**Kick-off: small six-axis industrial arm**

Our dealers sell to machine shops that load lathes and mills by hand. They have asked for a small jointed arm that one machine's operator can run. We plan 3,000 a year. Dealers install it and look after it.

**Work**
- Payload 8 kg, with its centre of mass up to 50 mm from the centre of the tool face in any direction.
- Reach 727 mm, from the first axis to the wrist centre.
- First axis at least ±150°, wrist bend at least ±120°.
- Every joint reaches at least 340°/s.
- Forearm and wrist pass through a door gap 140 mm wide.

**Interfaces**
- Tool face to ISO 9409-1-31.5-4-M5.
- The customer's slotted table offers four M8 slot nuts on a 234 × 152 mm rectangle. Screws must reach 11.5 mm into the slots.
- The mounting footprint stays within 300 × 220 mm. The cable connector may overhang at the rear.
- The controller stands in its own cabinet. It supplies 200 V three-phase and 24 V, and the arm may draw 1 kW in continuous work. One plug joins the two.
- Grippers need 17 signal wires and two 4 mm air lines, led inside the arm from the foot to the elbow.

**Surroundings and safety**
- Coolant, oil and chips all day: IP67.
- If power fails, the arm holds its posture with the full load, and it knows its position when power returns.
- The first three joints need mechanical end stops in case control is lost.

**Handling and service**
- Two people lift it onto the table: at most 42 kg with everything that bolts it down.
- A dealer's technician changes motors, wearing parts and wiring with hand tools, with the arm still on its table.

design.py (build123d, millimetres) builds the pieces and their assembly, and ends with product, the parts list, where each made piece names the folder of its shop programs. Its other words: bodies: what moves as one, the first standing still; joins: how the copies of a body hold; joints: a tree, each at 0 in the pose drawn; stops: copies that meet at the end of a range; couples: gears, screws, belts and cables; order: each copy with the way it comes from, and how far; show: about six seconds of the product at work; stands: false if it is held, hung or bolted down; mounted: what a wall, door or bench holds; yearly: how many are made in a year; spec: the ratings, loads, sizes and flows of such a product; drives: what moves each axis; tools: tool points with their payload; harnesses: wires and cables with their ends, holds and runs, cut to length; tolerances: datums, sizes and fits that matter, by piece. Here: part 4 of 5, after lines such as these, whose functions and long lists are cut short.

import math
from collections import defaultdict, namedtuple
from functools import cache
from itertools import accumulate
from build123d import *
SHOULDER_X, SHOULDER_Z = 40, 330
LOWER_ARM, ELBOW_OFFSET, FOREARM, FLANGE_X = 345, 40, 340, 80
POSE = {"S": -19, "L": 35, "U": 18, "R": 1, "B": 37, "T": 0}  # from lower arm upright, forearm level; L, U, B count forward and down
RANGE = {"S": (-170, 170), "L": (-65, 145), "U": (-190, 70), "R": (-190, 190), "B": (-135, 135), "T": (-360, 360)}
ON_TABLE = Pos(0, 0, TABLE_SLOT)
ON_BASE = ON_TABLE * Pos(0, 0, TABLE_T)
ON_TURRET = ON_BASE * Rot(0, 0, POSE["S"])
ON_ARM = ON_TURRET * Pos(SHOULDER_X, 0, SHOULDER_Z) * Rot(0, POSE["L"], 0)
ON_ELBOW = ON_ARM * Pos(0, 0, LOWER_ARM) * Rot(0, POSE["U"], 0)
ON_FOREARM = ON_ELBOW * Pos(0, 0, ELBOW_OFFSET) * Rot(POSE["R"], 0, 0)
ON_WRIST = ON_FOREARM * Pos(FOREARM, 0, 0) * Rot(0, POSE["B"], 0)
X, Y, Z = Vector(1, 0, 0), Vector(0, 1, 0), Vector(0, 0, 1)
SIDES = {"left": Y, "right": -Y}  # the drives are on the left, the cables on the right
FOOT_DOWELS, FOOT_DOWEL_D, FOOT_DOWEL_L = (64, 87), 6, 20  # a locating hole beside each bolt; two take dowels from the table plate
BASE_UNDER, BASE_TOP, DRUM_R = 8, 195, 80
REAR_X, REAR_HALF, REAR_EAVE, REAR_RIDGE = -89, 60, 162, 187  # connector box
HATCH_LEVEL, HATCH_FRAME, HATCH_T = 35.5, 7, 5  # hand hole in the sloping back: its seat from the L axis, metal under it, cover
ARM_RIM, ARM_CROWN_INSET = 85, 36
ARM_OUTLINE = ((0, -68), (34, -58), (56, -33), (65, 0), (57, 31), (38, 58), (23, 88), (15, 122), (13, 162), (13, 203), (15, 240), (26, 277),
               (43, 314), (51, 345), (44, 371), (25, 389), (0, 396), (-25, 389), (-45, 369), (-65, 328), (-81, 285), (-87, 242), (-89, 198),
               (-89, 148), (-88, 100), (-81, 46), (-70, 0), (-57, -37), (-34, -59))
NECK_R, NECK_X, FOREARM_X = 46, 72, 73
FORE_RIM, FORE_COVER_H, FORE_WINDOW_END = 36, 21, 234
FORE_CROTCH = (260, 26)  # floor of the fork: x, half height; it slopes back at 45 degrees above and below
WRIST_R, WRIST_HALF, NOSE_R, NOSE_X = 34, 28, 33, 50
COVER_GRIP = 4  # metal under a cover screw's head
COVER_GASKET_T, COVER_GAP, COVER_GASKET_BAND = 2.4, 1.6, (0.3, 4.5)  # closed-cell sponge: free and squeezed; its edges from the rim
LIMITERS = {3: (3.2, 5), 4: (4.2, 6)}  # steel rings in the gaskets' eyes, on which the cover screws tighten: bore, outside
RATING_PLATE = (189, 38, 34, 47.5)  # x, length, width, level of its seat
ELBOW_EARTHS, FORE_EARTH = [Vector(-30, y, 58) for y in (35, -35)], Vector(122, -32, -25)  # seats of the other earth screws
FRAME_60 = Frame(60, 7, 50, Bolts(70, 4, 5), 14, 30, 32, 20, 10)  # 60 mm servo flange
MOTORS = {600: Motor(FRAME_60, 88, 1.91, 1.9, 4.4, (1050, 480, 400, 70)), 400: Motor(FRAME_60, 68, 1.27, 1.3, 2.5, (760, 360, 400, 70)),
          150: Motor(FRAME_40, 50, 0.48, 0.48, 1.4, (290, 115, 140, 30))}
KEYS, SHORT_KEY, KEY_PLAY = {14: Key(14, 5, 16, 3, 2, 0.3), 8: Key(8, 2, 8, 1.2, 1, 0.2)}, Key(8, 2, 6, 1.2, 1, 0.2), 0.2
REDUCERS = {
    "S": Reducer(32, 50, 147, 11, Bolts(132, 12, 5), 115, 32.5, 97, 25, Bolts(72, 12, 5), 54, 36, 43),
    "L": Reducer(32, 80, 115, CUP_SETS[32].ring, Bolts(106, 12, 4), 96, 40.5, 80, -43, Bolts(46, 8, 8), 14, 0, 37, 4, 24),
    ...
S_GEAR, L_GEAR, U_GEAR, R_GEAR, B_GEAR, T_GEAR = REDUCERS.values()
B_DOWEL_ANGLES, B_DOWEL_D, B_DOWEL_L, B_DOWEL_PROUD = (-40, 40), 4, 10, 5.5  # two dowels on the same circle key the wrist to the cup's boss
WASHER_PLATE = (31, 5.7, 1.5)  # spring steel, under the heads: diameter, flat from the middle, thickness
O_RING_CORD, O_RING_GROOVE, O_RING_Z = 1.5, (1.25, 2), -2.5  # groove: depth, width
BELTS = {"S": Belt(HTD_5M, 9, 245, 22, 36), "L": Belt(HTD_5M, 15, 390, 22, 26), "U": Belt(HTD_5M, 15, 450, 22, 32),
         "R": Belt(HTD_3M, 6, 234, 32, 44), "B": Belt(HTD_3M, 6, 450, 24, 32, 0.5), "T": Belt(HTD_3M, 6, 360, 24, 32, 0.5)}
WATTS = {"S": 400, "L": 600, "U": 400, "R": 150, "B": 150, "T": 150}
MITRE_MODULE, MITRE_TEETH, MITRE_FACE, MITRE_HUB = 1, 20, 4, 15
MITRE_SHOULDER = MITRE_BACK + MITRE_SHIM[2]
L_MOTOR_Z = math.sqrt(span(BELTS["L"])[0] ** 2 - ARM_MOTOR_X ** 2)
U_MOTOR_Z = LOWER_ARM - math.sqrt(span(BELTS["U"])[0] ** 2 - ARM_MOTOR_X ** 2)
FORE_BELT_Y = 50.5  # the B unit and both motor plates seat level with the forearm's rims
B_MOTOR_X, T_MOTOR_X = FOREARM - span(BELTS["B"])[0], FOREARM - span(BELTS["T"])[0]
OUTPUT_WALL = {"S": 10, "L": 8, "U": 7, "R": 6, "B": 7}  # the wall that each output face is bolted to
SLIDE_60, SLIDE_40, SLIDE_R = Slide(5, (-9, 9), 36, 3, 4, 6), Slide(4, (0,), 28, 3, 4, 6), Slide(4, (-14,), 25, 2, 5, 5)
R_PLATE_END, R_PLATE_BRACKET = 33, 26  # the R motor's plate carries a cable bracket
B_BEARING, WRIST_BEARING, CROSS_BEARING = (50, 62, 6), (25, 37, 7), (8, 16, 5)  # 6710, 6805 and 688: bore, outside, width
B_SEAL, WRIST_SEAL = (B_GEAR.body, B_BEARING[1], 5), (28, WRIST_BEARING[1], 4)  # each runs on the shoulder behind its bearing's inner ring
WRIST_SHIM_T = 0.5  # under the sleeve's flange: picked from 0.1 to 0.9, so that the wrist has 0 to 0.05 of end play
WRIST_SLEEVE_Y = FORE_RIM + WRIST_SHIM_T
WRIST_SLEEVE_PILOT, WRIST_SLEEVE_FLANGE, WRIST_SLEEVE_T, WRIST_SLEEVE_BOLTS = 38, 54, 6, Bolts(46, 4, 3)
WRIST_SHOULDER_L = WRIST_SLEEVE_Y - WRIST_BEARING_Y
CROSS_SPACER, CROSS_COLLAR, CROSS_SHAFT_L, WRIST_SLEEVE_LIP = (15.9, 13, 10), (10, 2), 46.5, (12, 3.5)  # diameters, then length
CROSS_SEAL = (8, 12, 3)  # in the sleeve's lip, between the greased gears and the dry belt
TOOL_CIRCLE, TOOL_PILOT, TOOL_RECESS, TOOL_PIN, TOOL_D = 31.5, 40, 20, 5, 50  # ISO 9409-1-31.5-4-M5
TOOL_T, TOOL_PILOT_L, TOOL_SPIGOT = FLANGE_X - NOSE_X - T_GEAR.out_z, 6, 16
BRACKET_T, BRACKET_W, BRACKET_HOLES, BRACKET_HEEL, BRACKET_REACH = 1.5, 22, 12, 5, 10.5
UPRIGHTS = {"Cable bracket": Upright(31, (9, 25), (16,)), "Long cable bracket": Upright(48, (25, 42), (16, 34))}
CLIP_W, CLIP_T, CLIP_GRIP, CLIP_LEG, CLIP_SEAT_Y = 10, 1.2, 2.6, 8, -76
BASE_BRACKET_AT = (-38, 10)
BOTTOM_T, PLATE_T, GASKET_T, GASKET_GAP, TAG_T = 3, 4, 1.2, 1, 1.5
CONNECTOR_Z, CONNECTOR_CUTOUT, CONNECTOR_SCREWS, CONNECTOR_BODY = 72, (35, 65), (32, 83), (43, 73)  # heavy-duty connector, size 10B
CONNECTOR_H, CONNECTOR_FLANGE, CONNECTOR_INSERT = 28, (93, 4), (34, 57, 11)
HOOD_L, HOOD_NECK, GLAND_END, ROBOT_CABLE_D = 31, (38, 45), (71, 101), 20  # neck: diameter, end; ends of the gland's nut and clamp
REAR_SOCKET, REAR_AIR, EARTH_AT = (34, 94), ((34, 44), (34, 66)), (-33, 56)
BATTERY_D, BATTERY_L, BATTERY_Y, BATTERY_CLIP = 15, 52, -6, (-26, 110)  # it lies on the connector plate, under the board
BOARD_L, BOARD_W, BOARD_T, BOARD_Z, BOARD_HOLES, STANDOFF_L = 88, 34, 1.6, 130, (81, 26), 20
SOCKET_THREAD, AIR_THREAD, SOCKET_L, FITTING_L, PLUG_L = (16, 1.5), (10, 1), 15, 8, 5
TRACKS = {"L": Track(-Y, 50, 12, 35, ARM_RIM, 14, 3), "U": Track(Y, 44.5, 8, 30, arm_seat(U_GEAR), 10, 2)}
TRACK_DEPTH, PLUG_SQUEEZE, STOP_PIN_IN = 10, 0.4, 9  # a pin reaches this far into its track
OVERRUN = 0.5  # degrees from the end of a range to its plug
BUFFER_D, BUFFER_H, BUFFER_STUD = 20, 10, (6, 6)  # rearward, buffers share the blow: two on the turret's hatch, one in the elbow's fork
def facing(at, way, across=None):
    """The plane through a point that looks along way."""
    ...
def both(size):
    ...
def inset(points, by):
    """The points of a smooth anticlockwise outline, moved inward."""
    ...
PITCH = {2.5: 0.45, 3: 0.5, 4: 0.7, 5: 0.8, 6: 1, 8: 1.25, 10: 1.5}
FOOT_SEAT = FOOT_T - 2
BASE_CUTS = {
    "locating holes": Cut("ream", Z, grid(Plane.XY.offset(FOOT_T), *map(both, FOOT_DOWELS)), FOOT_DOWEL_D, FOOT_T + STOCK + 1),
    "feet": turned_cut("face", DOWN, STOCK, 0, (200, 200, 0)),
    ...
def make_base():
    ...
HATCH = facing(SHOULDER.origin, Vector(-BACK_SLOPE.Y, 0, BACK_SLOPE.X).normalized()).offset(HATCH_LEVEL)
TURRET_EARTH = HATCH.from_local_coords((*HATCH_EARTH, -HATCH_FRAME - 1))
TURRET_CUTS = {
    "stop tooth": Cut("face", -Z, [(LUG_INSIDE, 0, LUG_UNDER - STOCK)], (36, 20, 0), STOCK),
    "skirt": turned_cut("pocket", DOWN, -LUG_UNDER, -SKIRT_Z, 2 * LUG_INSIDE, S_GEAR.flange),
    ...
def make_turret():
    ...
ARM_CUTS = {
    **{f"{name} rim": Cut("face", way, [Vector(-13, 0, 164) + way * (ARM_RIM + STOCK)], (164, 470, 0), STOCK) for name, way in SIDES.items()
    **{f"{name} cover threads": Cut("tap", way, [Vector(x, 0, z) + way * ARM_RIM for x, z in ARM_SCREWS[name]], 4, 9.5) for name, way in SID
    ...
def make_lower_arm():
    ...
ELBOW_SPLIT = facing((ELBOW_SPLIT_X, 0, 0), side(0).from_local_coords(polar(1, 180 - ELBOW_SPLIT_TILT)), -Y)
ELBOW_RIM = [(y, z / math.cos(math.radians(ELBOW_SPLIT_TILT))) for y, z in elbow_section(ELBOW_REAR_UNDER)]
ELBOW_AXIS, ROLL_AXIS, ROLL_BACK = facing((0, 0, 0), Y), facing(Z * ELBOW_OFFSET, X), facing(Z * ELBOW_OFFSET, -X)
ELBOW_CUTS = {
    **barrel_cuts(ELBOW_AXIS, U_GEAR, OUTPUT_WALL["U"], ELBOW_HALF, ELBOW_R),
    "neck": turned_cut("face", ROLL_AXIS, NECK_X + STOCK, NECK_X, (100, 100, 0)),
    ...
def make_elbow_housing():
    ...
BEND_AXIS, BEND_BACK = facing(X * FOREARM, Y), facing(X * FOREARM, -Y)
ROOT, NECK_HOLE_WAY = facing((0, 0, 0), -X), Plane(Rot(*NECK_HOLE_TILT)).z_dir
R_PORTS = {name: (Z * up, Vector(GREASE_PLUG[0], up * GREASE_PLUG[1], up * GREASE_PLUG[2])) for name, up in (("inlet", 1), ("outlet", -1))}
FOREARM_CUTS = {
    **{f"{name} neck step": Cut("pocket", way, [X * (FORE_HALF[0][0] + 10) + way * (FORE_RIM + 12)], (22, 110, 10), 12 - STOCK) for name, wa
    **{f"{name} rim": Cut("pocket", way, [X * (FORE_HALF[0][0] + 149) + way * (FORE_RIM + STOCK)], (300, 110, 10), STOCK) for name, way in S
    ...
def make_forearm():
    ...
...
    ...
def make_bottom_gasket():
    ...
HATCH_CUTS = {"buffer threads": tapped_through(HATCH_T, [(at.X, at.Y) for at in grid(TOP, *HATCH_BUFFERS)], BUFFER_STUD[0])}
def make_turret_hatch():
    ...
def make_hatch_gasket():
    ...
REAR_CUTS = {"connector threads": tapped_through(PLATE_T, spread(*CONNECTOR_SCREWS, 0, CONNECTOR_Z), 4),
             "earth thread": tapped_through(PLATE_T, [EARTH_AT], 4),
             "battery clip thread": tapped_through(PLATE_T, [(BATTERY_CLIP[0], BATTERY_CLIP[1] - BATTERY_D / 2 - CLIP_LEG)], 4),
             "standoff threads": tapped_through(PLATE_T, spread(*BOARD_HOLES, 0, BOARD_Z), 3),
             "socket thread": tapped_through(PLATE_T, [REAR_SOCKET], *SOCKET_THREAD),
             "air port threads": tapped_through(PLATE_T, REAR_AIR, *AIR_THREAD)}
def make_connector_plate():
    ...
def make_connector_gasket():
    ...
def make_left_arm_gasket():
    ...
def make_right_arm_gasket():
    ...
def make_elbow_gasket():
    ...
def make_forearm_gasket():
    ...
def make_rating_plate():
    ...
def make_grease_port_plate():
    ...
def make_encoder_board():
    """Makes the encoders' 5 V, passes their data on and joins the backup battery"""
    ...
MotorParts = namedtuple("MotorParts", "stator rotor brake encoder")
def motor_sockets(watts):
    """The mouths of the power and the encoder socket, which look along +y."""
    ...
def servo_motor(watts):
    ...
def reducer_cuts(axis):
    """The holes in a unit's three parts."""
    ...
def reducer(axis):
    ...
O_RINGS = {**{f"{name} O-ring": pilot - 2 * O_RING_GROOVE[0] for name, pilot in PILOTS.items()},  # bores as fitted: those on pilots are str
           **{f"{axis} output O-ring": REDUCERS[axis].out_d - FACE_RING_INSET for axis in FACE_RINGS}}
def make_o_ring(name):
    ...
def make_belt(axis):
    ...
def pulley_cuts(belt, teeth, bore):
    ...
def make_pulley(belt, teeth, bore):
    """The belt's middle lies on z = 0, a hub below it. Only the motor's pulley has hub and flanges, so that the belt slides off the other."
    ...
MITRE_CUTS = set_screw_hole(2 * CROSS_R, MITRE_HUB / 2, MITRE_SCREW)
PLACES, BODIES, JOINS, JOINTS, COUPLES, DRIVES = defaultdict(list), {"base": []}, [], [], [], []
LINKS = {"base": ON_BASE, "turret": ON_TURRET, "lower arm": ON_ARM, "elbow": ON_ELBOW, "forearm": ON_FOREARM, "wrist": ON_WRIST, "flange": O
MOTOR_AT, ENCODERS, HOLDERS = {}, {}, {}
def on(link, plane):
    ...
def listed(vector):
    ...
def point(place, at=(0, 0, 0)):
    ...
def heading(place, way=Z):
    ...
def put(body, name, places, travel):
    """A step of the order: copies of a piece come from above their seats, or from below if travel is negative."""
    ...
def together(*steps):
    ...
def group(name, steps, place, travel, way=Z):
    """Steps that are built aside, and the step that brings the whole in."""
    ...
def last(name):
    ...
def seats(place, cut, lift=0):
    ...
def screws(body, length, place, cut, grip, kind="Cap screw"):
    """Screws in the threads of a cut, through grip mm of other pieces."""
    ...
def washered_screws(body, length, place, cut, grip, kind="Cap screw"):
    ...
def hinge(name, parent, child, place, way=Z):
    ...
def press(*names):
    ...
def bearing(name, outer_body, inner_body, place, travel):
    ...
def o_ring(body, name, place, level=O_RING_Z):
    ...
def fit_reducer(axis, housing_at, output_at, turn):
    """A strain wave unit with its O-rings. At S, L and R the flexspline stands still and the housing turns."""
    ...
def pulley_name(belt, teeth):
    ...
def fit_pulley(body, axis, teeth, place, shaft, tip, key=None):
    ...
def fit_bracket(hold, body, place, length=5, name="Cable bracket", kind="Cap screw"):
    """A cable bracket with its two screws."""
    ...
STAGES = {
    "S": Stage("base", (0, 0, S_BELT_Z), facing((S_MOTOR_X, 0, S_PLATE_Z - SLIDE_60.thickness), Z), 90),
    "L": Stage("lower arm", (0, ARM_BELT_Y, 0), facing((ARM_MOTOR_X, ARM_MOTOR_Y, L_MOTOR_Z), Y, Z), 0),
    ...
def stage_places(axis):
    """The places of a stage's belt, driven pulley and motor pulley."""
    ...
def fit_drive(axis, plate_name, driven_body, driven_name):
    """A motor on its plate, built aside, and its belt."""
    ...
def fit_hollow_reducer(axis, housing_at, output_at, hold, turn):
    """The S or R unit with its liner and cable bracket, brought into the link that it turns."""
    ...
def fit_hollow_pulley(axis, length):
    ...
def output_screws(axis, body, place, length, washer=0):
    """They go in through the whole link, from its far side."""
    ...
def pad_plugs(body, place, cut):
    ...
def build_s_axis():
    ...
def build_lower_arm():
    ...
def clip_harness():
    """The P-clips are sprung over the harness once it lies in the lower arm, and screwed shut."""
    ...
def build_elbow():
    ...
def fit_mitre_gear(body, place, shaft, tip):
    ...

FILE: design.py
def build_cross_shaft(apex):
    """The wrist sleeve with its shim, two bearings, their spacer, the shaft, its gear and its seal."""
    place, width = on("forearm", BEND_BACK.offset(WRIST_SLEEVE_Y)), CROSS_BEARING[2]
    spacer = place * Pos(0, 0, LIP_Z - width - CROSS_SPACER[2])
    steps = [put("forearm", "Wrist sleeve", place, 10), put("forearm", "Wrist shim", place * Pos(0, 0, -WRIST_SHIM_T), -25), o_ring("forearm", "Wrist sleeve", place),
             bearing("Cross shaft bearing", "forearm", "cross shaft", place * Pos(0, 0, LIP_Z - width), -25), put("forearm", "Bearing spacer", spacer, -20),
             bearing("Cross shaft bearing", "forearm", "cross shaft", spacer * Pos(0, 0, -width), -10),
             put("cross shaft", "Cross shaft", apex * Pos(0, 0, MITRE_SHOULDER), -45), *fit_mitre_gear("cross shaft", apex, "Cross shaft", CROSS_START),
             put("forearm", "Cross shaft seal", place * Pos(0, 0, WRIST_SLEEVE_T - CROSS_SEAL[2]), 20)]
    for number in (1, 2):
        JOINS.extend([[f"Cross shaft bearing outer ring-{number}", "Wrist sleeve-1", "press"], [f"Cross shaft bearing inner ring-{number}", "Cross shaft-1", "glue"]])
    press("Cross shaft seal", "Wrist sleeve")
    # The shaft runs in the forearm's sleeve, but its turns count from the wrist: bending B also turns T by a thirtieth, which the controller takes out
    hinge("cross shaft", "wrist", "cross shaft", apex)
    return [*group("cross shaft", steps, place, 40), screws("forearm", 12, ON_FOREARM, FOREARM_CUTS["sleeve threads"], WRIST_SLEEVE_T + WRIST_SHIM_T, "Thread lock screw")]


def fit_wrist_bearing(name, end, seat, seal):
    """A ball bearing and its lip seal, pressed into one side of the wrist housing."""
    steps = [bearing(f"{name} bearing", "wrist", "forearm", on("wrist", end.offset(seat)), 30),
             put("wrist", f"{name} lip seal", on("wrist", end.offset(WRIST_HALF - seal[2])), 30)]
    press(f"{name} bearing outer ring", "Wrist housing")
    press(f"{name} lip seal", "Wrist housing")
    return steps


def build_wrist():
    """The B unit's body is the wrist's left journal, and the sleeve its right one. The right bearing follows the output screws through the fork's cheek."""
    housing_at, output_at = on("forearm", BEND_AXIS.offset(FORE_RIM)), on("wrist", WRIST_DRIVE.offset(FORE_RIM))
    wrist = [put("wrist", "Wrist housing", ON_WRIST, 10), put("wrist", "B output dowel", seats(ON_WRIST, WRIST_CUTS["dowel holes"], B_DOWEL_PROUD - B_DOWEL_L), 25)]
    JOINS.extend([copy, last("Wrist housing"), "press"] for copy in wrist[-1]["put"])
    wrist += fit_wrist_bearing("B", WRIST_DRIVE, B_SEAT_Y, B_SEAL)
    unit = fit_reducer("B", housing_at, output_at, stage_places("B")[1])
    steps = [*group("wrist", wrist, ON_FOREARM, 90, X), *group("B unit", unit, housing_at, 35),
             screws("forearm", 12, ON_FOREARM, FOREARM_CUTS["B flange threads"], B_GEAR.flange_t, "Thread lock screw"),
             put("wrist", "Wrist washer plate", on("wrist", WRIST_IDLE.offset(OUTPUT_WALL["B"] - B_OUT_Y)), 60), output_screws("B", "wrist", output_at, 14, WASHER_PLATE[2]),
             *fit_wrist_bearing("Wrist", WRIST_IDLE, WRIST_SEAT_Y, WRIST_SEAL)]
    apex, nose = stage_places("T")[1] * Pos(0, 0, -FORE_BELT_Y), on("wrist", Plane.YZ.offset(NOSE_X))
    lead = (on("wrist", WRIST_IDLE).inverse() * apex).orientation.Z
    gear_at = on("wrist", facing((0, 0, 0), X, -Y)) * Rot(0, 0, 180 / MITRE_TEETH - lead)
    flange_at = nose * Rot(0, 0, 90)
    steps += [*build_cross_shaft(apex),
              *group("T unit", fit_reducer("T", nose, flange_at, gear_at) + fit_mitre_gear("T input", gear_at, "T reducer wave generator", T_GEAR.tip), nose, 50),
              screws("wrist", 16, ON_WRIST, WRIST_CUTS["T flange threads"], T_GEAR.flange_t),
              put("flange", "Tool flange", flange_at * Pos(0, 0, T_GEAR.out_z), 10),
              screws("flange", 8, flange_at, reducer_cuts("T").flexspline["threads"], TOOL_T - TOOL_SCREW_SINK),
              put("wrist", "Grease port plate", seats(ON_WRIST, WRIST_CUTS["grease port"]), 10),
              screws("wrist", 6, ON_WRIST, WRIST_CUTS["port plate threads"], TAG_T, "Button screw"),
              screws("wrist", 8, ON_WRIST, WRIST_CUTS["grease port thread"], TAG_T, "Thread lock screw"),
              put("wrist", "Blanking plug", seats(ON_WRIST, WRIST_CUTS["grease outlet thread"]), 8)]
    COUPLES.append({"follows": "cross shaft", "drive": "T input", "ratio": -1, "between": ["Mitre gear-1", "Mitre gear-2"]})
    return steps


def build_forearm():
    housing_at, output_at = on("forearm", ROOT.offset(-FOREARM_X)) * Rot(0, 0, 90), on("elbow", ROLL_BACK.offset(-FOREARM_X))
    forearm = [put("forearm", "Forearm", ON_FOREARM, 10), *fit_hollow_reducer("R", housing_at, output_at, "forearm", 180),
               screws("forearm", 12, ON_FOREARM, FOREARM_CUTS["R flange threads"], R_GEAR.flange_t), *build_wrist()]
    for axis, body, shaft, tip in (("B", "B input", "B reducer wave generator", B_GEAR.tip), ("T", "cross shaft", "Cross shaft", CROSS_END)):
        forearm += fit_pulley(body, axis, BELTS[axis].driven, stage_places(axis)[1], shaft, tip, SHORT_KEY)
        drive, belt = fit_drive(axis, "Small motor plate", body, pulley_name(BELTS[axis], BELTS[axis].driven))
        forearm += [*group(f"{axis} drive", drive, MOTOR_AT[axis], 90), belt, *washered_screws("forearm", 10, ON_FOREARM, FOREARM_CUTS[f"{axis} motor plate threads"], SLIDE_40.thickness)]
    DRIVES[-1]["with"] = "B"  # the T belt passes the B axis
    forearm += [put("forearm", "Rating plate", ON_FOREARM * Pos(RATING_PLATE[0], 0, RATING_PLATE[3]), 10),
                screws("forearm", 6, ON_FOREARM, FOREARM_CUTS["rating plate threads"], TAG_T, "Button screw"),
                put("forearm", "Blanking plug", seats(ON_FOREARM, FOREARM_CUTS["air plug threads"]), 8),
                *(put("forearm", "Grease plug", seats(ON_FOREARM, FOREARM_CUTS[f"grease {name} thread"]), 9) for name in R_PORTS)]
    steps = [*group("forearm", forearm, ON_ELBOW, 80, X), output_screws("R", "elbow", output_at, 12), *fit_hollow_pulley("R", 16)]
    drive, belt = fit_drive("R", "Roll motor plate", "R input", "R input pulley")
    drive += fit_bracket("elbow", "elbow", on("elbow", STAGES["R"].motor) * facing(X * R_PLATE_BRACKET, -Z).location, name="Long cable bracket")
    return [*steps, *group("R drive", drive, ON_ELBOW, 110, -X), belt, screws("elbow", 12, ON_ELBOW, ELBOW_CUTS["motor plate threads"], SLIDE_R.thickness, "Thread lock screw")]


ON_BOTTOM = ON_BASE * Pos(0, 0, BASE_UNDER - GASKET_GAP - BOTTOM_T)
ON_PLATE = on("base", Plane.YZ.offset(REAR_X - GASKET_GAP - PLATE_T))
ON_CONNECTOR = ON_PLATE * facing((0, CONNECTOR_Z, -GASKET_GAP), -Z, -X).location
ON_BOARD = ON_PLATE * Pos(0, BOARD_Z, PLATE_T + STANDOFF_L)
ON_BATTERY_CLIP = ON_PLATE * Pos(*BATTERY_CLIP, PLATE_T) * Rot(0, 0, -90)
ON_BATTERY = ON_PLATE * facing((BATTERY_Y, BATTERY_CLIP[1], PLATE_T + BATTERY_D / 2 + CLIP_T), X).location


def from_outside(cut):
    """A thread through the connector plate, seen from its outer face."""
    return cut._replace(way=-Z, at=[(x, y, 0) for x, y, _ in cut.at])


def close_bottom():
    bottom = [put("base", "Bottom cover", ON_BOTTOM, 10), put("base", "Bottom gasket", ON_BOTTOM * Pos(0, 0, BOTTOM_T), 10),
              *fit_bracket("base", "base", ON_BOTTOM * Pos(*BASE_BRACKET_AT, BOTTOM_T) * Rot(0, 0, -90), kind="Thread lock screw")]
    return [*group("bottom cover", bottom, ON_BASE, 50, -Z), screws("base", 8, ON_BASE, BASE_CUTS["bottom cover threads"], BOTTOM_T + GASKET_GAP, "Button screw")]


def lay_table():
    steps = [put("base", "Table plate", ON_TABLE, 10), put("base", "Table screw", seats(ON_TABLE, TABLE_CUTS["screw holes"], -TABLE_SINK), 25),
             put("base", "Foot dowel", seats(ON_TABLE, TABLE_CUTS["dowel holes"], -FOOT_DOWEL_L / 2), 15)]
    JOINS.extend([copy, last("Table plate"), "press"] for copy in steps[-1]["put"])
    return steps

def bolt_down():
    """The foot bolts come in sideways, under the turret."""
    holes, steps = TABLE_CUTS["foot bolt threads"], []
    for way in (-1, 1):
        pair = holes._replace(at=[at for at in holes.at if way * at[1] > 0])
        steps += [{"put": step["put"], "path": [[0, 0, 30], [0, 50 * way, 0]]} for step in washered_screws("base", 25, ON_TABLE, pair, FOOT_SEAT)]
    return steps


def close_rear():
    panel = [put("base", "Connector plate", ON_PLATE, 10), put("base", "Connector gasket", ON_PLATE * Pos(0, 0, PLATE_T), 10),
             put("base", "Connector flange gasket", ON_CONNECTOR * Pos(0, 0, -GASKET_GAP), 10),
             together(*(put("base", f"Connector {part}", ON_CONNECTOR, 20) for part in ("housing", "insert", "lever")),
                      put("base", "Connector hood", ON_CONNECTOR * Pos(0, 0, CONNECTOR_H), 20)),
             *washered_screws("base", 10, ON_PLATE, from_outside(REAR_CUTS["connector threads"]), CONNECTOR_FLANGE[1] + GASKET_GAP, "Thread lock screw"),
             put("base", "User socket", seats(ON_PLATE, from_outside(REAR_CUTS["socket thread"])), 12),
             put("base", "Air union", seats(ON_PLATE, from_outside(REAR_CUTS["air port threads"])), 12),
             *washered_screws("base", 6, ON_PLATE, REAR_CUTS["earth thread"], 0, "Thread lock screw"),  # its coating seals the open thread
             put("base", f"P-clip {BATTERY_D}", ON_BATTERY_CLIP, 10), put("base", "Backup battery", ON_BATTERY, -50),
             *washered_screws("base", 8, ON_PLATE, REAR_CUTS["battery clip thread"], CLIP_GRIP, "Thread lock screw"),
             put("base", "Standoff", seats(ON_PLATE, REAR_CUTS["standoff threads"]), 6), put("base", "Encoder board", ON_BOARD, 10),
             screws("base", 8, ON_PLATE, REAR_CUTS["standoff threads"], STANDOFF_L + BOARD_T)]
    JOINS.append([last(f"P-clip {BATTERY_D}"), "Backup battery-1", "clamp"])
    return [*group("connector plate", panel, ON_PLATE, 40, -Z), screws("base", 10, ON_BASE, BASE_CUTS["connector plate threads"], PLATE_T + GASKET_GAP)]


def earth_links():
    """Each screw goes in with its ring terminal, once the harness lies in the arm."""
    holes = {"turret": TURRET_CUTS["earth thread"], "elbow": ELBOW_CUTS["earth threads"], "forearm": FOREARM_CUTS["earth thread"]}
    return [step for link, cut in holes.items() for step in washered_screws(link, 8, LINKS[link], cut, 0)]


def close_turret():
    place = on("turret", HATCH.offset(GASKET_GAP))
    hatch = [put("turret", "Turret hatch", place, 10), put("turret", "Stop buffer", seats(place, HATCH_CUTS["buffer threads"]), 10)]
    return [put("turret", "Hatch gasket", on("turret", HATCH), 20), *group("hatch", hatch, place, 20),
            screws("turret", 12, ON_TURRET, TURRET_CUTS["hatch threads"], HATCH_T + GASKET_GAP, "Button screw")]


def fit_gasket(body, name, cover, place):
    """A cover's gasket comes with the limiters in its eyes."""
    rim = place * Pos(0, 0, -COVER_GAP)
    steps = [put(body, name, rim, 10), put(body, f"Gasket limiter M{cover.size}", [rim * Pos(at) for at in cover.screws], 5)]
    return group(last(name).lower(), steps, rim, 30)


def close_arm():
    steps, rear, grip = [], on("elbow", ELBOW_SPLIT.offset(COVER_GAP)), COVER_GAP + COVER_GRIP
    for (name, way), cover in zip(SIDES.items(), (LEFT_COVER, RIGHT_COVER)):
        arm, fore = on("lower arm", facing(way * (ARM_RIM + COVER_GAP), way, Z.cross(way))), on("forearm", facing(way * (FORE_RIM + COVER_GAP), way))
        steps += [*fit_gasket("lower arm", f"{name.title()} arm gasket", cover, arm), put("lower arm", f"{name.title()} arm cover", arm, 30),
                  screws("lower arm", 14, ON_ARM, ARM_CUTS[f"{name} cover threads"], grip),
                  *fit_gasket("forearm", "Forearm gasket", FORE_COVER, fore), put("forearm", "Forearm cover", fore, 30),
                  screws("forearm", 12, ON_FOREARM, FOREARM_CUTS[f"{name} cover threads"], grip), pad_plugs("forearm", fore, FORE_COVER.cuts["pad threads"])]
    cover = [put("elbow", "Elbow cover", rear, 10), put("elbow", "Air union", seats(rear, ELBOW_COVER.cuts["air port threads"]), 12)]
    return [*steps, *fit_gasket("elbow", "Elbow gasket", ELBOW_COVER, rear), *group("elbow cover", cover, rear, 40),
            screws("elbow", 12, ON_ELBOW, ELBOW_CUTS["cover threads"], grip)]


# Screws, plugs and fittings whose threads pass through a sealed wall come precoated with a sealing lock. All others get it from the bottle; it isn't listed as a join
ORDER = [*lay_table(), *group("pedestal", [*build_s_axis(), *close_bottom()], ON_BASE, 30), *bolt_down(), *build_lower_arm(), *build_elbow(), *build_forearm(),
         *clip_harness(), *earth_links(), *close_turret(), *close_rear(), *close_arm()]
STOPS = [{"joint": axis, "at": end + math.copysign(OVERRUN, end) - POSE[axis], "between": [f"{cushion}-{number}", f"{striker}-1"]}
         for axis, cushion, striker in (("S", "Stop pad", "Base"), ("L", "L stop plug", "L stop pin"), ("U", "U stop plug", "U stop pin"))
         for number, end in enumerate(reversed(RANGE[axis]), 1)]


# ---------------------------------------------------------------- wiring
# The controller's cabinet holds the amplifiers, the brake outputs and the stop circuit, which cuts the amplifiers and drops the brakes.
# Through the base connector it gives:
#   200 V three-phase and earth to each motor, from its own amplifier: 4.4 A at L, 2.5 A at S and U, 1.4 A at R, B and T (three times that at peak);
#   24 V, 0.3 A to each brake, from its own output, on pins 5 and 6 of the motor's plug;
#   24 V, 0.2 A to the encoder board, which makes 5 V, 0.6 A for the six encoders and passes each one's data pair to the controller.
# The connector's two leading earth contacts bond the connector plate, and by a wire of their own the turret, elbow and forearm; each motor has its earth core. No wire enters the wrist.
# Each encoder's data run in a thin screened pair, and its supply and battery in loose wires beside it. The screen, FG, ends on pin 6 at both ends; the board joins it to the connector plate and the controller's screen.
# The 3.6 V battery keeps the encoders' turn counts through the board. Seventeen user wires and two air hoses run from the base to the elbow.
# Every wire and jacket that shares a bundle with the motors' phases is insulated for 600 V.
# The forearm is wired and tested on the bench. Its harness meets the arm's at four plug pairs under the elbow cover, where it parts for the R belt, the R unit or the forearm.
TORSION, KEYED = "PTFE torsion flex 600 V", "marked sleeve and lead length"
BOND = f"AWG18 {TORSION} green-yellow"
INLINE_PLUGS = {"motor": "Nano-Fit 2x3", "encoder": "PicoBlade 6"}
INLINE_AT = {"B motor": (-62, 27, -4), "T motor": (-62, 27, -15), "B encoder": (-66, 25, -27), "T encoder": (-66, 31, -27)}  # alongside the R motor


def outlet(copy, by, place, at, out, row=X, **more):
    return {"on": copy, "by": by, "at": point(place, at), "out": heading(place, out), "row": heading(place, row), **more}


def tie(hold, bundle, across=False, notch=1):
    """A cable tie that holds a bundle on the flat face of a bracket's upright, along it or across."""
    copy, place = HOLDERS[hold]
    height = UPRIGHTS[copy.split("-")[0]].ties[notch]
    return {"tie": copy, "at": point(place, (BRACKET_REACH + bundle / 2, 0, height)), "along": heading(place, Y if across else Z)}


def clipped(hold):
    copy, place = HOLDERS[hold]
    return {"by": copy, "at": point(place), "along": heading(place, Y), "after": copy}


def via(link, *points):
    return [point(LINKS[link], at) for at in points]


def motor_ends(axis):
    """The two plugs on a motor."""
    return {f"{axis} {end}": outlet(ENCODERS[axis], plug, MOTOR_AT[axis], at, Y, keyed=KEYED)
            for end, plug, at in zip(("motor", "encoder"), ("Micro-Fit 2x3", "JST GH 6"), motor_sockets(WATTS[axis]))}


def inline_ends(axis, other, out, **more):
    """One harness's halves of the two plug pairs for a wrist motor."""
    return {f"{axis} {end} link": {"by": plug, "body": "elbow", "at": point(ON_ELBOW, INLINE_AT[f"{axis} {end}"]), "out": heading(ON_ELBOW, out), "row": heading(ON_ELBOW, Z),
                                   "mates": f"{other}.{axis} {end} link", "keyed": KEYED, **more} for end, plug in INLINE_PLUGS.items()}


def power_wires(axis, pins, plug):
    """Phases, earth and brake wires of a motor, from six pins to a plug."""
    motor = MOTORS[WATTS[axis]]
    gauge = "AWG20" if motor.frame is FRAME_60 else "AWG24"
    cores = [("U", gauge, "red", motor.amps), ("V", gauge, "white", motor.amps), ("W", gauge, "blue", motor.amps), ("PE", gauge, "green-yellow", 0),
             ("BRAKE_24V", "AWG26", "yellow", 0.3), ("BRAKE_0V", "AWG26", "black", 0.3)]
    return [[f"{axis}_{net}", start, f"{plug}.{pin}", f"{size} {TORSION} {colour}", load] for pin, (start, (net, size, colour, load)) in enumerate(zip(pins, cores), 1)]


def supply_wires(start, end):
    """An encoder's supply and battery, on pins 1 to 3 at both ends."""
    cores = [("+5V", "red", 0.1), ("GND", "black", 0.1), ("VBAT", "orange", 0.01)]
    return [[net, f"{start}.{pin}", f"{end}.{pin}", f"AWG28 {TORSION} {colour}", load] for pin, (net, colour, load) in enumerate(cores, 1)]


def data_pair(axis):
    return [(f"{axis}_DP", "blue", 0.02), (f"{axis}_DN", "white", 0.02)]


def data_cable(axis, start, end):
    """An encoder's data and their screen, on pins 4 to 6 at both ends."""
    return {"kind": "2x0.08 screened twisted pair, PTFE torsion robot cable 600 V", "d": 2.1, "from": start, "to": end,
            "cores": [[net, str(pin), str(pin), colour, load] for pin, (net, colour, load) in enumerate((*data_pair(axis), ("FG", "screen", 0)), 4)]}


ARM_BUILT, FOREARM_BUILT = last("Thread lock screw M5x12"), last("Rating plate")


def arm_harness():
    fittings = {"user in": "User socket-2", "user out": "User socket-1", "air 1 in": "Air union-1", "air 2 in": "Air union-2", "air 1 out": "Air union-3", "air 2 out": "Air union-4"}
    ends = {"inlet": outlet("Connector housing-1", "heavy-duty 62", ON_CONNECTOR, -Z * CONNECTOR_INSERT[2], -Z, drawn="Connector insert-1"),
            "earth": outlet("Connector plate-1", "ring M4", ON_PLATE, (*EARTH_AT, PLATE_T), Y, Z),
            "turret earth": outlet("Turret-1", "ring M4", ON_TURRET, TURRET_EARTH, HATCH.y_dir, HATCH.z_dir),
            "elbow earth": outlet("Elbow housing-1", "ring M4", ON_ELBOW, ELBOW_EARTHS[0], -Z, -X),
            "board": {"board": "Encoder board-1", "ref": "J1"}}
    for end, copy in fittings.items():
        name, number = copy.split("-")
        kind = {"by": "M12 17", "at": -Z * SOCKET_L, "drawn": copy} if "user" in end else {"by": "fitting", "at": -Z * FITTING_L}
        ends[end] = outlet(copy, place=PLACES[name][int(number) - 1], out=-Z, **kind)
    ends["user out"]["fitted_in_place"] = True  # the wired contact carrier is threaded through the arm, then snapped into its shell
    power_pins, signal_pins, earth_pins = ((f"inlet.{pin}" for pin in pins) for pins in (range(1, 25), range(25, 61), (61, 62)))
    bond = (next(earth_pins), "turret earth.1", "elbow earth.1")
    wires = [["PE", next(earth_pins), "earth.1", "1.5 mm2 green-yellow"], *(["PE", *pair, BOND] for pair in zip(bond, bond[1:])),
             ["+24V", next(signal_pins), "board.15", "AWG26 PTFE 600 V red", 0.2], ["GND", next(signal_pins), "board.14", "AWG26 PTFE 600 V black", 0.2],
             ["FG", next(signal_pins), "board.1", "AWG26 PTFE 600 V green"],
             *([f"USER{pin}", f"user in.{pin}", f"user out.{pin}", f"AWG28 {TORSION} grey", 0.3] for pin in range(1, 18))]
    cables = [{"kind": "PU hose 4x2.5, torsion", "d": 4, "from": f"air {line} in", "to": f"air {line} out"} for line in (1, 2)]
    for k, axis in enumerate(POSE):
        plugs, socket = inline_ends(axis, "Wrist", X) if axis in "BT" else motor_ends(axis), f"{axis} socket"
        power, feedback = plugs
        ends |= {**plugs, socket: {"board": "Encoder board-1", "ref": f"J{k + 2}", "keyed": KEYED}}
        wires += [*power_wires(axis, [next(pins) for pins in 4 * [power_pins] + 2 * [signal_pins]], power), *supply_wires(socket, feedback)]
        cables += [data_cable(axis, socket, feedback),
                   {"kind": "2x0.13 twisted pair, PTFE 600 V", "d": 1.8, "from": "inlet", "to": "board",
                    "cores": [[net, next(signal_pins).split(".")[1], str(pin - 2 * k), colour, load] for pin, (net, colour, load) in zip((13, 12), data_pair(axis))]}]
    # The base's tie is closed through the rear opening and the turret's through its hatch. Across each joint the wires lie loose and greased in a braid.
    holds = {"base": tie("base", 14, across=True), "turret": tie("turret", 15), "shoulder": clipped("shoulder"), "arm": clipped("arm"),
             "elbow": tie("elbow", 12, across=True, notch=0), "sockets": {"at": point(ON_BASE, (-42, 0, 104)), "along": [0, 0, -1]}}
    flexing = [
        ["base", 420, *via("base", (-4, -18, 28), (2, -52, 30), (-26, -64, 36), (-30, -34, 48), (-4, -4, 72), (0, 0, 110), (0, 0, 150), (-3, 0, 230)), "turret"],
        ["turret", 280, *via("turret", (0, 4, 310), (28, 0, 346), (SHOULDER_X, -30, 336), (SHOULDER_X, -55, SHOULDER_Z)), *via("lower arm", (-8, -88, 25)), "shoulder"],
        ["arm", 295, *via("lower arm", (-44, -82, 250), (-30, -86, LOWER_ARM - 30)), *via("elbow", (0, -55, 0), (-12, -28, 14)), "elbow"],
    ]
    runs = [
        ["inlet", 55, "earth"], ["inlet", 85, "board"],
        # slack in these runs lets the connector plate be drawn off for the battery and the board
        ["inlet", 120, *via("base", (-54, 8, 78), (-62, 16, 50)), "base"], ["user in", 135, *via("base", (-40, 42, 84), (-58, 20, 46)), "base"],
        ["air 1 in", 110, *via("base", (-52, 40, 38), (-62, 10, 30)), "base"], ["air 2 in", 120, *via("base", (-48, 38, 60), (-62, 12, 38)), "base"],
        *([f"{axis} socket", length, "sockets"] for axis, length in zip(POSE, (60, 52, 48, 48, 52, 60))), ["sockets", 125, *via("base", (-60, -30, 64)), "base"],
        ["base", 75, "S motor"], ["base", 80, "S encoder"],
        *({"via": run, "cover": "braid"} for run in flexing),
        ["turret", 60, "turret earth"],
        *(["shoulder", length, *via("lower arm", (-14, -76, L_MOTOR_Z - 14)), f"L {plug}"] for plug, length in (("motor", 76), ("encoder", 86))),
        ["shoulder", 95, "arm"],
        *(["arm", length, *via("lower arm", (-8, -64, U_MOTOR_Z + 10)), f"U {plug}"] for plug, length in (("motor", 93), ("encoder", 88))),
        *(["elbow", length, *via("elbow", (-36, 24, 28), (-60, 14, 28)), end] for end, length in (("R motor", 100), ("R encoder", 96))),
        *(["elbow", length, *via("elbow", (-24, 24, 36), (-42, 20, 50)), end] for end, length in (("air 1 out", 112), ("air 2 out", 106))),
        ["elbow", 84, *via("elbow", (-20, 26, 42)), "user out"], ["elbow", 60, "elbow earth"],
        *(["elbow", length, *via("elbow", (-28, 24, 8)), f"{end} link"] for end, length in zip(INLINE_AT, (60, 70, 88, 90))),
    ]
    return {"name": "Arm", "after": ARM_BUILT, "ends": ends, "holds": holds, "runs": runs, "wires": wires, "cables": cables}


def wrist_harness():
    ends = {"elbow earth": outlet("Elbow housing-1", "ring M4", ON_ELBOW, ELBOW_EARTHS[1], -Z, -X, after=ARM_BUILT),
            "forearm earth": outlet("Forearm-1", "ring M4", ON_FOREARM, FORE_EARTH, Z, -Y)}
    wires, cables = [["PE", "elbow earth.1", "forearm earth.1", BOND]], []
    for axis in "BT":
        ends |= {**inline_ends(axis, "Arm", -X, after=ARM_BUILT), **motor_ends(axis)}
        wires += [*power_wires(axis, [f"{axis} motor link.{pin}" for pin in range(1, 7)], f"{axis} motor"), *supply_wires(f"{axis} encoder link", f"{axis} encoder")]
        cables.append(data_cable(axis, f"{axis} encoder link", f"{axis} encoder"))
    holds = {"elbow": {**tie("elbow", 7, across=True), "after": ARM_BUILT}, "forearm": tie("forearm", 7)}
    loop = via("elbow", (-52, -30, 16), (-76, -36, 16), (-90, -16, 28), (-66, 0, ELBOW_OFFSET), (10, 0, ELBOW_OFFSET), (90, 0, ELBOW_OFFSET))
    runs = [
        {"via": ["elbow", 315, *loop, "forearm"], "cover": "braid"},
        *(["elbow", length, *via("elbow", (-58, 26, 20), (-86, 28, 6)), f"{end} link"] for end, length in zip(INLINE_AT, (90, 100, 120, 122))),
        ["elbow", 65, "elbow earth"], ["forearm", 45, "forearm earth"],
        *(["forearm", length, *via("forearm", (131, 0, 14), (x - 18, y, 32)), f"{axis} {plug}"]
          for axis, x, y, lengths in (("B", B_MOTOR_X, -14, (95, 94)), ("T", T_MOTOR_X, 14, (120, 148))) for plug, length in zip(("motor", "encoder"), lengths)),
    ]
    return {"name": "Wrist", "after": FOREARM_BUILT, "ends": ends, "holds": holds, "runs": runs, "wires": wires, "cables": cables}


HARNESSES = [
    arm_harness(),
    wrist_harness(),
    {"name": "Battery", "after": "Encoder board-1",
     "ends": {"cell": outlet("Backup battery-1", "lead", ON_BATTERY, -Z * BATTERY_L / 2, -Z, pitch=3), "board": {"board": "Encoder board-1", "ref": "J8"}},
     "runs": [["cell", 100, *via("base", (-66, -48, 106), (-46, -32, 114)), "board"]],
     "wires": [["BAT1", "cell.1", "board.1", "AWG26 red", 0.01], ["GND", "cell.2", "board.2", "AWG26 black", 0.01]]},
    {"name": "Robot cable",  # a stub of the controller's cable; its cores, crimped into the hood's insert, aren't listed
     "ends": {"hood": outlet("Connector hood-1", "mould", ON_CONNECTOR, Z * (CONNECTOR_H + GLAND_END[1] - 2), Z),
              "controller": {"by": "open", "at": point(ON_CONNECTOR, (0, -12, CONNECTOR_H + GLAND_END[1] + 110)), "out": heading(ON_CONNECTOR, (0, 0.2, -1))}},
     "runs": [["hood", 113, "controller"]],
     "cables": [{"kind": "hybrid servo cable, grey", "d": ROBOT_CABLE_D - 0.5, "from": "hood", "to": "controller", "amps": 4.4}]},
]


# ---------------------------------------------------------------- list of pieces
BLUE = "#1c4aa8 paint"
# The A356 castings go out to a heat treater for T6 (6 h at 540 C, water quench, 4 h at 155 C) before they are milled.
# The foam is closed-cell NBR sponge, which bears oil and coolant.
MADE = (
    ("aluminium A356", BLUE, ("Base", "Turret", "Lower arm", "Elbow housing", "Forearm", "Wrist housing")),
    ("aluminium A380", BLUE, ("Left arm cover", "Right arm cover", "Elbow cover", "Forearm cover")),
    ("steel C45", "blackened steel", ("Cable sleeve", "Wrist sleeve", "Bearing spacer", "Cross shaft", "Tool flange")),
    ("aluminium 6061-T6", "aluminium", ("S input pulley", "R input pulley")),
    ("acetal (POM)", "white plastic", ("S cable liner", "R cable liner")),
    ("mild steel S235", "zinc steel", ("Table plate", "Large motor plate", "Small motor plate", "Roll motor plate", "Connector plate", "Turret hatch")),
    ("steel DC01", "zinc steel", ("Cable bracket", "Long cable bracket", "Bottom cover")),
    ("stainless steel 304", "stainless steel", ("Rating plate", "Grease port plate", "Wrist shim")),
    ("spring steel", "steel", ("Wrist washer plate",)),
    ("rubber NBR", "black rubber", ("Bottom gasket", "Connector gasket", "Hatch gasket")),
    ("foam", "black rubber", ("Left arm gasket", "Right arm gasket", "Elbow gasket", "Forearm gasket")),
    ("FR4", "green plastic", ("Encoder board",)),
)
PULLEYS = {pulley_name(belt, teeth): (belt, teeth, MOTORS[WATTS[axis]].frame.shaft)
           for axis, belt in BELTS.items() for teeth in (belt.driver, belt.driven) if pulley_name(belt, teeth) in PLACES}
REDUCER_GRAMS = {"S": (1930, 1080, 1100), "L": (1390, 970, 520), "U": (560, 430, 250), "R": (430, 250, 300), "B": (220, 70, 70), "T": (260, 150, 90)}
# Contacts 1 to 24 carry the motors' phases and earths, 25 to 60 the brakes, supply and data; 61 and 62 are the frame's earths. The modules are drawn as one block
CONNECTOR = ("heavy-duty connector size 10B with lever, hood and gland, frame with leading earth, "
             "two crimp modules of 12 contacts, 250 V 10 A, and one of 36 contacts, 32 V 4 A")


def thread(male, size, start, end, pitch=0):
    return {"male": male, "d": size, "pitch": pitch or PITCH[size], "from": listed(start), "to": listed(end)}


def threads(cuts):
    return [thread(False, cut.size, Vector(at), Vector(at) - cut.way * cut.depth) for cut in cuts.values() if cut.kind == "tap" for at in cut.at]


def stud(size, length, pitch=0):
    return [thread(True, size, Vector(), -Z * length, pitch)]


def bought(name, material, finish, grams, **more):
    return {"bought": name, "material": material, "finish": finish, "grams": round(grams, 1), **more}


def drive_pieces():
    for watts, motor in MOTORS.items():
        name = f"AC servo motor {watts} W, 200 V, {motor.frame.width} mm flange, 6700 rpm, with absolute encoder and 24 V brake {motor.brake} N m"
        for part, grams, material, finish in zip(MotorParts._fields, motor.grams, ("steel", "steel", "steel", "PBT"), ("black paint", "steel", "dark grey paint", "black plastic")):
            yield f"Motor {watts} W {part}", bought(name, material, finish, grams)
    for axis, gear in REDUCERS.items():
        name = f"strain wave reducer, {'hollow' if gear.bore else 'cup'} unit {gear.size}, {gear.ratio} to 1, with {'input' if gear is B_GEAR else 'crossed roller'} bearing and seals"
        for part, grams, cuts in zip(("housing", "flexspline", "wave generator"), REDUCER_GRAMS[axis], reducer_cuts(axis)):
            yield f"{axis} reducer {part}", bought(name, "steel", BLUE if (axis, part) == ("T", "housing") else "steel", grams, threads=threads(cuts))
        belt = BELTS[axis]
        yield f"{axis} belt", bought(f"timing belt HTD {belt.tooth.pitch}M, {belt.width} wide, endless, {belt.length} long", "rubber", "black rubber",
                                     belt.tooth.pitch * belt.width * belt.length / 1470, flexible=True)
    for name, (belt, teeth, bore) in PULLEYS.items():
        radius, half = pulley_size(belt, teeth)
        yield name, bought(f"timing pulley HTD {belt.tooth.pitch}M, {teeth} teeth, {belt.width} mm belt, bore {bore}, {'with' if teeth == belt.driver else 'no'} flanges",
                           "aluminium 6061", "aluminium", radius ** 2 * half / 60, threads=threads(pulley_cuts(belt, teeth, bore)))


def standard_pieces():
    for name in PLACES:
        kind, _, size = name.rpartition(" ")
        standard = {"Cap screw": "ISO4762", "Thread lock screw": "ISO4762", "Button screw": "ISO7380", "Set screw": "ISO4026", "Washer": "ISO7089"}.get(kind)
        if kind == "Thread lock screw":
            yield name, {"bought": f"{standard} {size}, precoated to DIN 267-27", "finish": "blackened steel"}
        elif standard:
            yield name, {"bought": f"{standard} {size}", "finish": "zinc steel" if "M10" in size or kind == "Washer" else "blackened steel"}
        elif kind == "P-clip":
            yield name, bought(f"nylon P-clip {size} mm, 10 wide, M4, black", "PA6", "black plastic", 1, flexible=True)
    for key in (*KEYS.values(), SHORT_KEY):
        yield f"Key {key.width}x{key.width}x{key.length}", bought(f"parallel key DIN6885 A {key.width} x {key.width} x {key.length}, steel C45", "steel C45", "steel", key.width ** 2 * key.length / 135)
    for size, (bore, outside) in LIMITERS.items():
        yield f"Gasket limiter M{size}", bought(f"spacer ring {bore} x {outside} x {COVER_GAP}, stainless", "stainless steel 304", "stainless steel", 0.2)
    for axis, track in TRACKS.items():
        yield f"{axis} stop pin", bought(f"hardened dowel pin ISO8735 {track.pin} m6 x {track.length}, with puller thread", "hardened steel", "ground steel", track.pin ** 2 * track.length / 168)
        yield f"{axis} stop plug", bought(f"urethane buffer plug {track.plug} x {TRACK_DEPTH}, 95 Shore A", "rubber", "black rubber", track.plug ** 2 / 110)
    for name, bore in O_RINGS.items():
        yield name, {"bought": f"ORING {int(bore)}x{O_RING_CORD}"}
    for part in ("outer ring", "inner ring"):
        yield f"Support bearing {part}", bought("thin section bearing 50 x 65 x 7, radial, 6.1 kN", "bearing steel", "ground steel", 26)
        yield f"B bearing {part}", bought("thin section bearing 50 x 62 x 6, radial, 2.7 kN", "bearing steel", "ground steel", 17)
        yield f"Wrist bearing {part}", {"bought": "BEARING 6805"}
        yield f"Cross shaft bearing {part}", {"bought": "BEARING 688"}


def close_sizes(cuts, rims, in_line=0.05):
    """Seats of reducers and sleeves are bored to H7, those of bearings to N7, and set out closely; sealing rims and shimmed seats lie within 0.1."""
    bores = [{"at": listed(at - cut.way * min(cut.depth / 1.5, 3)), "d": cut.size, "size": [-0.015, 0.012] if name.endswith("bearing seat") else "H7",
              "position": in_line if name in IN_LINE else 0.05, "ra": 1.6}
             for name, cut in cuts.items() if cut.kind == "bore" or name in IN_LINE for at in cut.at]
    return {"general": "ISO 2768-mK", "features": bores + [{"at": listed(at), "place": 0.1} for at in rims]}


def close_faces(*faces):
    """The faces of a turned piece, as (radius, z), that place a mitre gear or a wrist bearing; the shims take up what is left."""
    return {"general": "ISO 2768-mK", "features": [{"at": [radius, 0, z], "place": 0.03} for radius, z in faces]}


# The bores that carry the two sides of L, U and B are finished in one clamping of each casting; the wrist's second side is clocked on its pilot hole.
# The position of such a bore counts from its partner on the same axis, and its zone grows with the casting; the play of the pilots takes it up.
IN_LINE_ZONES = {"Base": 0.05, "Turret": 0.025, "Lower arm": 0.05, "Elbow housing": 0.02, "Forearm": 0.035, "Wrist housing": 0.02}
IN_LINE = ("output pilot", "bearing seat", "drive bearing seat", "dowel holes", "sleeve bore", "L sleeve bore", "U sleeve bore", *(f"{axis} reducer bore" for axis in "LUB"))
RIMS = {"Lower arm": [(ARM_OUTLINE[0][0], y, ARM_OUTLINE[0][1] + 2) for y in both(ARM_RIM)], "Forearm": [(FORE_CROTCH[0] + 20, y, 0) for y in both(FORE_RIM)],
        "Elbow housing": [ELBOW_SPLIT.from_local_coords(inset(ELBOW_RIM, 2)[0])],
        "Wrist housing": [(0.7 - B_BEARING[1] / 2, B_SEAT_Y, 0), (1 - WRIST_BEARING[1] / 2, -WRIST_SEAT_Y, 0), (-B_GEAR.out_d / 2, B_OUT_Y, 0), (NOSE_X, 0, NOSE_R - 2)]}
TOOL_FITS = ((Vector(TOOL_PILOT / 2, 0, TOOL_T - TOOL_PILOT_L / 2), TOOL_PILOT, "h8"), (Z * (TOOL_T - TOOL_RECESS_L / 2), TOOL_RECESS, "H7"),
             (Vector(TOOL_CIRCLE / 2, 0, TOOL_T / 2), TOOL_PIN, "H7"))  # ISO 9409-1: pilot, recess, pin hole
TOLERANCES = {**{name: close_sizes(cuts, RIMS.get(name, ()), IN_LINE_ZONES[name])
                 for name, cuts in zip(MADE[0][2], (BASE_CUTS, TURRET_CUTS, ARM_CUTS, ELBOW_CUTS, FOREARM_CUTS, WRIST_CUTS))},
              **{name: close_sizes({}, [Vector(inset(cover.shape["rim"], 1.5)[0])]) for name, cover in zip(MADE[1][2], (LEFT_COVER, RIGHT_COVER, ELBOW_COVER, FORE_COVER))},
              "Wrist sleeve": close_faces((WRIST_SLEEVE_FLANGE / 2 - 1, 0), (CROSS_BEARING[1] / 2 - 1, LIP_Z), (WRIST_BEARING[0] / 2 + 0.5, -WRIST_SHOULDER_L)),
              "Bearing spacer": close_faces(*((CROSS_SPACER[1] / 2 + 0.5, z) for z in (0, CROSS_SPACER[2]))),
              "Cross shaft": close_faces(*((CROSS_R + 0.5, z) for z in (0, CROSS_COLLAR[1]))),
              "Tool flange": {"general": "ISO 2768-mK", "features": [{"at": listed(at), "d": d, "size": fit, "ra": 1.6} for at, d, fit in TOOL_FITS]},
              "together": [["Base", "Table plate"]]}
PIECES = {
    **{name: {"folder": name.lower().replace(" ", "_"), "material": material, "finish": finish} for material, finish, names in MADE for name in names},
    **dict(drive_pieces()),
    **dict(standard_pieces()),

    "Mitre gear": bought("mitre gear, module 1, 20 teeth, bore 8, case-hardened", "hardened steel", "blackened steel", 10, threads=threads(MITRE_CUTS)),
    "Mitre shim": bought("shim ring 8 x 14 x 1, steel, DIN 988", "steel", "steel", 0.8),
    "B output dowel": bought(f"hardened dowel pin {B_DOWEL_D} m6 x {B_DOWEL_L}, steel, ISO 8734", "hardened steel", "ground steel", 1),
    "Lip seal": bought("rotary shaft seal 50 x 65 x 8, type A, nbr", "rubber", "black rubber", 22),
    "B lip seal": bought("rotary shaft seal 52 x 62 x 5, type AS, nbr", "rubber", "black rubber", 9),
    "Wrist lip seal": bought("rotary shaft seal 28 x 37 x 4, type AS, nbr", "rubber", "black rubber", 4),
    "Cross shaft seal": bought("rotary shaft seal 8 x 12 x 3, type A, nbr", "rubber", "black rubber", 0.5),
    "V-ring seal": bought("V-ring seal VA 95, for shafts of 93 to 98, nbr", "rubber", "black rubber", 16),
    "Stop pad": bought("urethane buffer pad 10 x 11 x 2, 95 Shore A, adhesive-backed", "rubber", "#1c4aa8 plastic", 0.3),
    "Foot dowel": {"bought": f"ISO2338 {FOOT_DOWEL_D}x{FOOT_DOWEL_L}"},
    "Cap screw M4x22": {"bought": "ISO4762 M4x22, precoated to DIN 267-27", "finish": "blackened steel"},  # the L flange's threads pass through the cheek
    "Lubricant plug": {"bought": "ISO7380 M3x4, precoated to DIN 267-27", "finish": "zinc steel"},
    "Grease plug": {"bought": "ISO7380 M4x8, precoated to DIN 267-27", "finish": "blackened steel"},
    "Table screw": {"bought": f"ISO4762 M8x{TABLE_SCREW_L}", "finish": "zinc steel"},
    "Pad plug": {"bought": "ISO4026 M4x4, precoated to DIN 267-27", "finish": "brass"},
    "Button screw M3x6": {"bought": "ISO7380 M3x6, precoated to DIN 267-27", "finish": "blackened steel"},  # the rating plate's threads pass through the wall
    "Blanking plug": bought("pneumatic blanking plug M5 with seal", "brass", "nickel", 1.5, threads=stud(5, PLUG_L)),
    "Standoff": bought(f"male-female hexagon standoff M3 x {STANDOFF_L} + {PLATE_T}, 5.5 across flats, brass, stud precoated to DIN 267-27", "brass", "brass", 4,
                       threads=[*stud(3, PLATE_T), thread(False, 3, Z * STANDOFF_L, Z * (STANDOFF_L - 8))]),
    "Connector housing": bought(CONNECTOR, "aluminium", "#b4b6b8 paint", 90),
    "Connector flange gasket": bought("flange gasket for a size 10B housing, nbr", "rubber", "black rubber", 2.5),
    "Connector insert": bought(CONNECTOR, "PC", "grey plastic", 70),
    "Connector lever": bought(CONNECTOR, "steel", "zinc steel", 40),
    "Connector hood": bought(CONNECTOR, "aluminium", "#b4b6b8 paint", 260),
    "User socket": bought("circular connector M12 A, 17 pins, panel shell with a wired contact carrier that snaps in from behind, with sealing cap, 30 V, 1.5 A", "brass", "dark grey plastic", 16,
                          threads=stud(SOCKET_THREAD[0], SOCKET_L, SOCKET_THREAD[1])),
    "Air union": bought("push-in pneumatic bulkhead union M10x1, 4 mm tube to M5 port, 10 bar, precoated to DIN 267-27", "brass", "nickel", 7, threads=stud(AIR_THREAD[0], FITTING_L, AIR_THREAD[1])),
    "Backup battery": bought("lithium thionyl chloride backup battery 3.6 V 2.6 Ah, sleeved, with fuse and leads", "steel", "white plastic", 20),
    "Stop buffer": bought("urethane stop buffer 20 x 10 with M6 stud, 90 Shore A, precoated to DIN 267-27", "rubber", "black rubber", 8, threads=stud(*BUFFER_STUD)),
}


if __name__ == "__main__":
    assembly = Compound(children=[
        *[place * make_table_plate() for place in PLACES["Table plate"]],  # Table plate
        *[place * make_base() for place in PLACES["Base"]],  # Base
        *[place * make_turret() for place in PLACES["Turret"]],  # Turret
        *[place * make_lower_arm() for place in PLACES["Lower arm"]],  # Lower arm
        *[place * make_elbow_housing() for place in PLACES["Elbow housing"]],  # Elbow housing
        *[place * make_forearm() for place in PLACES["Forearm"]],  # Forearm
        *[place * make_wrist_housing() for place in PLACES["Wrist housing"]],  # Wrist housing
        *[place * make_left_arm_cover() for place in PLACES["Left arm cover"]],  # Left arm cover
        *[place * make_right_arm_cover() for place in PLACES["Right arm cover"]],  # Right arm cover
        *[place * make_elbow_cover() for place in PLACES["Elbow cover"]],  # Elbow cover
        *[place * make_forearm_cover() for place in PLACES["Forearm cover"]],  # Forearm cover
        *[place * make_cable_sleeve() for place in PLACES["Cable sleeve"]],  # Cable sleeve
        *[place * make_wrist_sleeve() for place in PLACES["Wrist sleeve"]],  # Wrist sleeve
        *[place * make_wrist_shim() for place in PLACES["Wrist shim"]],  # Wrist shim
        *[place * make_wrist_washer_plate() for place in PLACES["Wrist washer plate"]],  # Wrist washer plate
        *[place * make_bearing_spacer() for place in PLACES["Bearing spacer"]],  # Bearing spacer
        *[place * make_cross_shaft() for place in PLACES["Cross shaft"]],  # Cross shaft
        *[place * make_tool_flange() for place in PLACES["Tool flange"]],  # Tool flange
        *[place * make_s_input_pulley() for place in PLACES["S input pulley"]],  # S input pulley
        *[place * make_r_input_pulley() for place in PLACES["R input pulley"]],  # R input pulley
        *[place * make_s_cable_liner() for place in PLACES["S cable liner"]],  # S cable liner
        *[place * make_r_cable_liner() for place in PLACES["R cable liner"]],  # R cable liner
        *[place * make_large_motor_plate() for place in PLACES["Large motor plate"]],  # Large motor plate
        *[place * make_small_motor_plate() for place in PLACES["Small motor plate"]],  # Small motor plate
        *[place * make_roll_motor_plate() for place in PLACES["Roll motor plate"]],  # Roll motor plate
        *[place * make_cable_bracket() for place in PLACES["Cable bracket"]],  # Cable bracket
        *[place * make_long_cable_bracket() for place in PLACES["Long cable bracket"]],  # Long cable bracket
        *[place * make_bottom_cover() for place in PLACES["Bottom cover"]],  # Bottom cover
        *[place * make_bottom_gasket() for place in PLACES["Bottom gasket"]],  # Bottom gasket
        *[place * make_connector_plate() for place in PLACES["Connector plate"]],  # Connector plate
        *[place * make_connector_gasket() for place in PLACES["Connector gasket"]],  # Connector gasket
        *[place * make_turret_hatch() for place in PLACES["Turret hatch"]],  # Turret hatch
        *[place * make_hatch_gasket() for place in PLACES["Hatch gasket"]],  # Hatch gasket
        *[place * make_left_arm_gasket() for place in PLACES["Left arm gasket"]],  # Left arm gasket
        *[place * make_right_arm_gasket() for place in PLACES["Right arm gasket"]],  # Right arm gasket
        *[place * make_elbow_gasket() for place in PLACES["Elbow gasket"]],  # Elbow gasket
        *[place * make_forearm_gasket() for place in PLACES["Forearm gasket"]],  # Forearm gasket
        *[place * make_rating_plate() for place in PLACES["Rating plate"]],  # Rating plate
        *[place * make_grease_port_plate() for place in PLACES["Grease port plate"]],  # Grease port plate
        *[place * make_encoder_board() for place in PLACES["Encoder board"]],  # Encoder board
        *[place * servo_motor(600).stator for place in PLACES["Motor 600 W stator"]],  # Motor 600 W stator
        *[place * servo_motor(600).rotor for place in PLACES["Motor 600 W rotor"]],  # Motor 600 W rotor
        *[place * servo_motor(600).brake for place in PLACES["Motor 600 W brake"]],  # Motor 600 W brake
        *[place * servo_motor(600).encoder for place in PLACES["Motor 600 W encoder"]],  # Motor 600 W encoder
        *[place * servo_motor(400).stator for place in PLACES["Motor 400 W stator"]],  # Motor 400 W stator
        *[place * servo_motor(400).rotor for place in PLACES["Motor 400 W rotor"]],  # Motor 400 W rotor
        *[place * servo_motor(400).brake for place in PLACES["Motor 400 W brake"]],  # Motor 400 W brake
        *[place * servo_motor(400).encoder for place in PLACES["Motor 400 W encoder"]],  # Motor 400 W encoder
        *[place * servo_motor(150).stator for place in PLACES["Motor 150 W stator"]],  # Motor 150 W stator
        *[place * servo_motor(150).rotor for place in PLACES["Motor 150 W rotor"]],  # Motor 150 W rotor
        *[place * servo_motor(150).brake for place in PLACES["Motor 150 W brake"]],  # Motor 150 W brake
        *[place * servo_motor(150).encoder for place in PLACES["Motor 150 W encoder"]],  # Motor 150 W encoder
        *[place * reducer("S").housing for place in PLACES["S reducer housing"]],  # S reducer housing
        *[place * reducer("S").flexspline for place in PLACES["S reducer flexspline"]],  # S reducer flexspline
        *[place * reducer("S").wave_generator for place in PLACES["S reducer wave generator"]],  # S reducer wave generator
        *[place * make_belt("S") for place in PLACES["S belt"]],  # S belt
        *[place * reducer("L").housing for place in PLACES["L reducer housing"]],  # L reducer housing
        *[place * reducer("L").flexspline for place in PLACES["L reducer flexspline"]],  # L reducer flexspline
        *[place * reducer("L").wave_generator for place in PLACES["L reducer wave generator"]],  # L reducer wave generator
        *[place * make_belt("L") for place in PLACES["L belt"]],  # L belt
        *[place * reducer("U").housing for place in PLACES["U reducer housing"]],  # U reducer housing
        *[place * reducer("U").flexspline for place in PLACES["U reducer flexspline"]],  # U reducer flexspline
        *[place * reducer("U").wave_generator for place in PLACES["U reducer wave generator"]],  # U reducer wave generator
        *[place * make_belt("U") for place in PLACES["U belt"]],  # U belt
        *[place * reducer("R").housing for place in PLACES["R reducer housing"]],  # R reducer housing
        *[place * reducer("R").flexspline for place in PLACES["R reducer flexspline"]],  # R reducer flexspline
        *[place * reducer("R").wave_generator for place in PLACES["R reducer wave generator"]],  # R reducer wave generator
        *[place * make_belt("R") for place in PLACES["R belt"]],  # R belt
        *[place * reducer("B").housing for place in PLACES["B reducer housing"]],  # B reducer housing
        *[place * reducer("B").flexspline for place in PLACES["B reducer flexspline"]],  # B reducer flexspline
        *[place * reducer("B").wave_generator for place in PLACES["B reducer wave generator"]],  # B reducer wave generator
        *[place * make_belt("B") for place in PLACES["B belt"]],  # B belt
        *[place * reducer("T").housing for place in PLACES["T reducer housing"]],  # T reducer housing
        *[place * reducer("T").flexspline for place in PLACES["T reducer flexspline"]],  # T reducer flexspline
        *[place * reducer("T").wave_generator for place in PLACES["T reducer wave generator"]],  # T reducer wave generator
        *[place * make_belt("T") for place in PLACES["T belt"]],  # T belt
        *[place * make_o_ring("S O-ring") for place in PLACES["S O-ring"]],  # S O-ring
        *[place * make_o_ring("L O-ring") for place in PLACES["L O-ring"]],  # L O-ring
        *[place * make_o_ring("U O-ring") for place in PLACES["U O-ring"]],  # U O-ring
        *[place * make_o_ring("R O-ring") for place in PLACES["R O-ring"]],  # R O-ring
        *[place * make_o_ring("B O-ring") for place in PLACES["B O-ring"]],  # B O-ring
        *[place * make_o_ring("T O-ring") for place in PLACES["T O-ring"]],  # T O-ring
        *[place * make_o_ring("R inner O-ring") for place in PLACES["R inner O-ring"]],  # R inner O-ring
        *[place * make_o_ring("Cable sleeve O-ring") for place in PLACES["Cable sleeve O-ring"]],  # Cable sleeve O-ring
        *[place * make_o_ring("Wrist sleeve O-ring") for place in PLACES["Wrist sleeve O-ring"]],  # Wrist sleeve O-ring
        *[place * make_o_ring("S output O-ring") for place in PLACES["S output O-ring"]],  # S output O-ring
        *[place * make_o_ring("L output O-ring") for place in PLACES["L output O-ring"]],  # L output O-ring
        *[place * make_o_ring("U output O-ring") for place in PLACES["U output O-ring"]],  # U output O-ring
        *[place * make_o_ring("R output O-ring") for place in PLACES["R output O-ring"]],  # R output O-ring
        *[place * make_pulley(*PULLEYS["Pulley 5M 22T x 9"]) for place in PLACES["Pulley 5M 22T x 9"]],  # Pulley 5M 22T x 9
